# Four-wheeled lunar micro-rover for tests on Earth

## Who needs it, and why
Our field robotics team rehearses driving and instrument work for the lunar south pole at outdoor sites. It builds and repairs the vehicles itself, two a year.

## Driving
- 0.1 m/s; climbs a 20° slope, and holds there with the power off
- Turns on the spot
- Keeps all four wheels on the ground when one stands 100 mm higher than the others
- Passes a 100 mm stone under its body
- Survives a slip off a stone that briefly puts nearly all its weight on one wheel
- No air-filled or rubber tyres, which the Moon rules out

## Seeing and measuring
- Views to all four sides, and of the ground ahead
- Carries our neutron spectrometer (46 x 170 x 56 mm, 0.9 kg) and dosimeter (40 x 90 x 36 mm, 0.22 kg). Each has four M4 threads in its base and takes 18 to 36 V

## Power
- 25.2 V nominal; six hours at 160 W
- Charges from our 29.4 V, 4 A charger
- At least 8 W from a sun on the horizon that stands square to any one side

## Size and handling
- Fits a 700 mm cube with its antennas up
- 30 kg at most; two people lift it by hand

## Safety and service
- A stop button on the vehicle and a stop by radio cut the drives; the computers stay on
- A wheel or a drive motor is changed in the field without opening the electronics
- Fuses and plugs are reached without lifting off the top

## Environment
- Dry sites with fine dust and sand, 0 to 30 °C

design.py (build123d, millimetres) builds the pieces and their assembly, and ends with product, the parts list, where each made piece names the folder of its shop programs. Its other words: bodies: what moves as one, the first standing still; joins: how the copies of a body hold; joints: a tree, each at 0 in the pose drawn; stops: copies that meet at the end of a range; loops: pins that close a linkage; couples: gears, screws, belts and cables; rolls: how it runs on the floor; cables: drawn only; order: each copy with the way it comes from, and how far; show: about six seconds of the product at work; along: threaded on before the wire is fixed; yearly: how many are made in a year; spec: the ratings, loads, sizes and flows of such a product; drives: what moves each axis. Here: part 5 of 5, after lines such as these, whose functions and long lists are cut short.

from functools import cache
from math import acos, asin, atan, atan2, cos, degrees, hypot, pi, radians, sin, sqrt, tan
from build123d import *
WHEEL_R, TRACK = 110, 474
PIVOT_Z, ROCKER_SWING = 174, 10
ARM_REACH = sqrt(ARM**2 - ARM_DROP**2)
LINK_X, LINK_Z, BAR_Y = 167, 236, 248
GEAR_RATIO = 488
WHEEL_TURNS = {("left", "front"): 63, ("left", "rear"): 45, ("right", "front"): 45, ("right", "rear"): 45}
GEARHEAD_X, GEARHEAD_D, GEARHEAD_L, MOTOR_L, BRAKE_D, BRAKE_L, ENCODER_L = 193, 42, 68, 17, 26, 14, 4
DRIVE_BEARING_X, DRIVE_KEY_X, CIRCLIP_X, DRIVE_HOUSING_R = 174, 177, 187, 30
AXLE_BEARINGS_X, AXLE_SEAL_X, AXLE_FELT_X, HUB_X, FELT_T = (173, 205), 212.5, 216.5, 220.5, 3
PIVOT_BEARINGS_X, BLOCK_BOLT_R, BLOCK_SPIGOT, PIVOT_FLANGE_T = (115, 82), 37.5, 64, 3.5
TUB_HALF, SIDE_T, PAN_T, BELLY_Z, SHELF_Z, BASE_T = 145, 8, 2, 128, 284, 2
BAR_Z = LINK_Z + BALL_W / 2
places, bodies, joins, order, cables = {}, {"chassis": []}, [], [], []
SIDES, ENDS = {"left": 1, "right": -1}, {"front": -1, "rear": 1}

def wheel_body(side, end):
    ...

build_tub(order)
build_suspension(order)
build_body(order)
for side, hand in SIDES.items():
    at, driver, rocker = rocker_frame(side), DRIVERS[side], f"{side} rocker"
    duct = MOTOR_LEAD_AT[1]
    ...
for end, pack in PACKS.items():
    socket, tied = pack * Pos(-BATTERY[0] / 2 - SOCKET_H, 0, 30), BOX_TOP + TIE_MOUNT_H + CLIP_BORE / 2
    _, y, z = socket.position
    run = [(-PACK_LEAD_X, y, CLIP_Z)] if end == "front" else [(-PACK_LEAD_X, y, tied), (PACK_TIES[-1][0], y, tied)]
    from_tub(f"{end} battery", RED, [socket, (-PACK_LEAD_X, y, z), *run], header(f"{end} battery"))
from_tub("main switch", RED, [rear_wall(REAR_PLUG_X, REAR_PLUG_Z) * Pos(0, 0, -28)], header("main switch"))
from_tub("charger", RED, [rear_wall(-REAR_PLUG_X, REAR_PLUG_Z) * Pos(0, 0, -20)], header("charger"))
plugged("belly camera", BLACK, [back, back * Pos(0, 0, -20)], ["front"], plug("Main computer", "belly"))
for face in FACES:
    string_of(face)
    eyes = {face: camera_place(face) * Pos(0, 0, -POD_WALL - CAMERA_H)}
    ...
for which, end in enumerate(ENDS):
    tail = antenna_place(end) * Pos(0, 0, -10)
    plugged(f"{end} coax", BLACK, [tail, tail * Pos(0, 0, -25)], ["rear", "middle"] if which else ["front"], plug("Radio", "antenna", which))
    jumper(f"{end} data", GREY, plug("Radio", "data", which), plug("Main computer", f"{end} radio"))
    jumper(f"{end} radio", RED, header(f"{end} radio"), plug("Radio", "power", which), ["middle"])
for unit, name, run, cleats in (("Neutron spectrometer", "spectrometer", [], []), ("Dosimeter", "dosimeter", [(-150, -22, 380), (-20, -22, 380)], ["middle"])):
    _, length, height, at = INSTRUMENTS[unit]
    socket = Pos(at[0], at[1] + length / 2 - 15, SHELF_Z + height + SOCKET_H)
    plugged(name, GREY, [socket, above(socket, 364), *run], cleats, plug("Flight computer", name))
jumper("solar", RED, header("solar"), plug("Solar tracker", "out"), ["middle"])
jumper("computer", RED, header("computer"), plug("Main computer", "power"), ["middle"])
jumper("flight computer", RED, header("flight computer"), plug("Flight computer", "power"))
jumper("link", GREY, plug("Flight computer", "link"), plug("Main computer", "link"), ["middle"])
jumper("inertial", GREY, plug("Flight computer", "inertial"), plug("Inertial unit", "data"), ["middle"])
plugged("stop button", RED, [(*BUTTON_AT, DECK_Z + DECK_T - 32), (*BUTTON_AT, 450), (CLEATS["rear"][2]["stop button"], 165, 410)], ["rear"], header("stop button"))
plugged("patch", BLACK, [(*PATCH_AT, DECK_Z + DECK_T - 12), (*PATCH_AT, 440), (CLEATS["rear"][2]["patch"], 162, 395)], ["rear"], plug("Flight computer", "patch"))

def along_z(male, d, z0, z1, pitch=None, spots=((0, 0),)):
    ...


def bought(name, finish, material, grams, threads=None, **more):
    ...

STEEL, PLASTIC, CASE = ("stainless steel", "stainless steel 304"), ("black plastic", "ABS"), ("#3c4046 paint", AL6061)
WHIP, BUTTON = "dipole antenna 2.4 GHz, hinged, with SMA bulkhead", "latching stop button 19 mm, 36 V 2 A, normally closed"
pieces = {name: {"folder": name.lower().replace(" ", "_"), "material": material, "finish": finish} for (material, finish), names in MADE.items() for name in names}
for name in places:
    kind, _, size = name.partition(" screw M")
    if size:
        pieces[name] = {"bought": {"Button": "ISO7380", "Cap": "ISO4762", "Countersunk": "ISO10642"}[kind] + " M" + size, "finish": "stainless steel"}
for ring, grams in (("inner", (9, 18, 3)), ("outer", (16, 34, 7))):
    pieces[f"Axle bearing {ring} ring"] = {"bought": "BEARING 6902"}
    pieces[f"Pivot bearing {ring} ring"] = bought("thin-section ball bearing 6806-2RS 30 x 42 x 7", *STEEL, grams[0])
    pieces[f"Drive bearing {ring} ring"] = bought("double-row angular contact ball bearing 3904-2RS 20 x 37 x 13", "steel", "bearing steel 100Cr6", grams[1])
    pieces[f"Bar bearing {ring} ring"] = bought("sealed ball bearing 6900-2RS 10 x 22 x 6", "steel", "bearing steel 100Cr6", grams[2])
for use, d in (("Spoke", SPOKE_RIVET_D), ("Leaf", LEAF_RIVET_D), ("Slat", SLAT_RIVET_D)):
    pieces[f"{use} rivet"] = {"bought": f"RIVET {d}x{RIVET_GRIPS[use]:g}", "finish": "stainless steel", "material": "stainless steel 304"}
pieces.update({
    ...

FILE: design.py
    "Stop button": bought(BUTTON, *PLASTIC, 20, along_z(True, 19, 0, -14, 1)),
    "Stop button cap": bought(BUTTON, "#1c4fd6 plastic", "PC", 3),
    "Main switch": bought("sealed toggle switch 36 V 15 A", *STEEL, 25, along_z(True, 12, -PAN_T, 7, 0.75)),
    "Charging socket": bought("keyed charging socket M12, 36 V 8 A", *STEEL, 18, along_z(True, 12, -PAN_T, 10, 0.75)),
    "Fan": bought("fan 30 x 30 x 10, 16 to 32 V 1 W", *PLASTIC, 8),  # the left one blows in, the right one out
})


def held(body, piece):
    return [name for name in bodies[body] if name.rpartition("-")[0] == piece]


ACROSS, WHEEL_SPEED = [1, 0, 0], 53  # 8.8 rpm, 0.1 m/s
BAR_SWING = round(degrees(asin((LINK_Z - PIVOT_Z) * sin(radians(ROCKER_SWING)) / LINK_X)), 1)
joints = [{"name": "differential", "type": "hinge", "on": "chassis", "moves": "bar", "at": [0, BAR_Y, BAR_Z], "axis": [0, 0, 1], "range": [-BAR_SWING, BAR_SWING], "holds_by": "load"}]
stops = [{"joint": "differential", "at": at, "between": ["Stop arm-1", pad]} for at, pad in ((-BAR_SWING, "Stop pad-1"), (BAR_SWING, "Stop pad-3"))]
loops, couples, drives = [], [], []
for k, (side, hand) in enumerate(SIDES.items()):
    rocker, drive, rotor, link = (f"{side} {name}" for name in ("rocker", "drive", "rotor", "link"))
    joints += [{"name": rocker, "type": "hinge", "on": "chassis", "moves": rocker, "at": [hand * PIVOT_BEARINGS_X[0], 0, PIVOT_Z], "axis": ACROSS, "range": [-ROCKER_SWING, ROCKER_SWING], "holds_by": "load"},
               {"name": link, "type": "ball", "on": rocker, "moves": link, "at": [hand * LINK_X, 0, LINK_Z], "axis": ACROSS, "range": {"tilt": [-3, 3], "lean": [-3, 3], "turn": [-12, 12]}},
               {"name": drive, "type": "hinge", "on": rocker, "moves": drive, "at": [hand * DRIVE_BEARING_X, 0, PIVOT_Z], "axis": ACROSS},
               {"name": rotor, "type": "hinge", "on": rocker, "moves": rotor, "at": [hand * (GEARHEAD_X + GEARHEAD_L), 0, PIVOT_Z], "axis": ACROSS}]
    loops.append({"between": [link, "bar"], "type": "ball", "at": [hand * LINK_X, BAR_Y, LINK_Z], "axis": [0, 0, 1]})
    stops += [{"joint": rocker, "at": at, "between": [f"Stop arm-{k + 1}", f"Stop pad-{pad}"]} for at, pad in ((ROCKER_SWING, k + 1), (-ROCKER_SWING, k + 3))]
    couples.append({"follows": rotor, "drive": drive, "ratio": GEAR_RATIO, "between": held(rotor, "Motor rotor") + held(drive, "Gearhead carrier"), "unit": True})
    drives.append({"joint": drive, "by": held(rocker, "Motor stator") + held(rotor, "Motor rotor"), "rated": 15, "peak": 25, "speed": WHEEL_SPEED, "brake": True})
    for end, chain in zip(ENDS, held(rocker, "Chain")):
        wheel = wheel_body(side, end)
        joints.append({"name": wheel, "type": "hinge", "on": rocker, "moves": wheel, "at": [hand * AXLE_BEARINGS_X[1], ENDS[end] * ARM_REACH, WHEEL_R], "axis": ACROSS})
        couples.append({"follows": wheel, "drive": drive, "between": held(wheel, "Wheel sprocket") + held(drive, "Drive sprocket"), "belt": chain})

product = {
    "name": "Four-wheeled lunar micro-rover",
    "yearly": 2,
    "pieces": pieces,
    "bodies": bodies,
    # The screws of wheels, axles, rockers, links and bar, and the fans' nuts, go in with medium threadlocker, which isn't listed as a join
    "joins": joins,
    "joints": joints,
    "stops": stops,
    "loops": loops,
    "couples": couples,
    "drives": drives,
    "rolls": {"along": [0, -1, 0], "wheels": [[wheel_body(*at), *held(wheel_body(*at), "Slat")] for at in WHEEL_TURNS], "driven_by": "front left wheel"},
    # Battery rail, 25.2 V (21 to 29.4), 8 A peak: each 7S pack -> its own 10 A fuse and diode on the power board -> main switch. Its leads are
    #   2 x 1.5 mm2, ETFE. Each job has a plug of its own kind on the board.
    # Charging, 29.4 V: the tracker of the four solar strings (2 A) feeds each pack through one ideal diode of 20 mV, and reads the packs' volts
    #   on its lead's third core. A 29.4 V 4 A charger comes in by the socket, a 5 A fuse and one more ideal diode, so that the socket is dead
    #   without it. Either fills the cells to 4.19 V or more: 1000 Wh.
    # Drive rail, 25.2 V, 2 x 2.7 A peak on low packs, behind a 7.5 A fuse: relays K1 and K2 in series -> each motor driver -> two cables (phases and brake;
    #   Hall sensors and encoder) through the hollow pivot and the rocker's duct to its motor. K3 first charges the rail through 22 ohms.
    #   The drivers hold the speed to 0.1 m/s, and the current to 2 A and 3.2 A peak: x 0.0255 N m/A x 488 x 0.64 = 16 and 25 N m. Their brake outputs give 0.25 A;
    #   with the rail cut, each brake holds 29 N m at its sprocket.
    # Stop circuit: the blue button and the 0.5 s watchdog lie in series with all three coils, and the radio stop switches each off.
    #   The board reads the volts behind K1 and K2 before every start, and won't start with a welded contact.
    # Auxiliary rail, 25.2 V, 2 A behind a 3 A fuse, not cut by the stop: main computer, flight computer, two fans, two switched lamps.
    # 5 V, 2 A from the main computer: five cameras and the imager, 1.4 A, each on its own cable.
    # 5 V, 2 A from the power board: both radios, 0.8 A; a data cable from each to the main computer, and a coax to its whip.
    # 5 V, 0.5 A from the flight computer: inertial unit, both angle read heads, patch antenna and the drivers' command lines.
    #   It passes the auxiliary rail on to the spectrometer and the dosimeter.
    "cables": cables,
    # A wheel comes off by one bolt and a gearmotor under its cover. Each chain is tensioned from outside, by the screw under its arm,
    # and is gauged and oiled through the plug beside it.
    "order": order,
    "show": [{"light": True, "seconds": 0.5},
             {"move": {"left drive": 270, "right drive": 270}, "seconds": 3},
             {"move": {"left drive": 0, "right drive": 0}, "seconds": 3}],
    "spec": {"grams": 30000,
             "volts": 25.2, "watts": 160, "run_hours": 6,
             "hot": {pack: 30 for pack in held("chassis", "Battery pack")},  # their film heaters switch off there
             "loads": [{"joint": "left rocker", "newton_metres": 60}, {"joint": "left drive", "newton_metres": 25},
                       {"on": "Link rod-1", "newtons": 1000, "way": [0, 1, 0]}]},
}
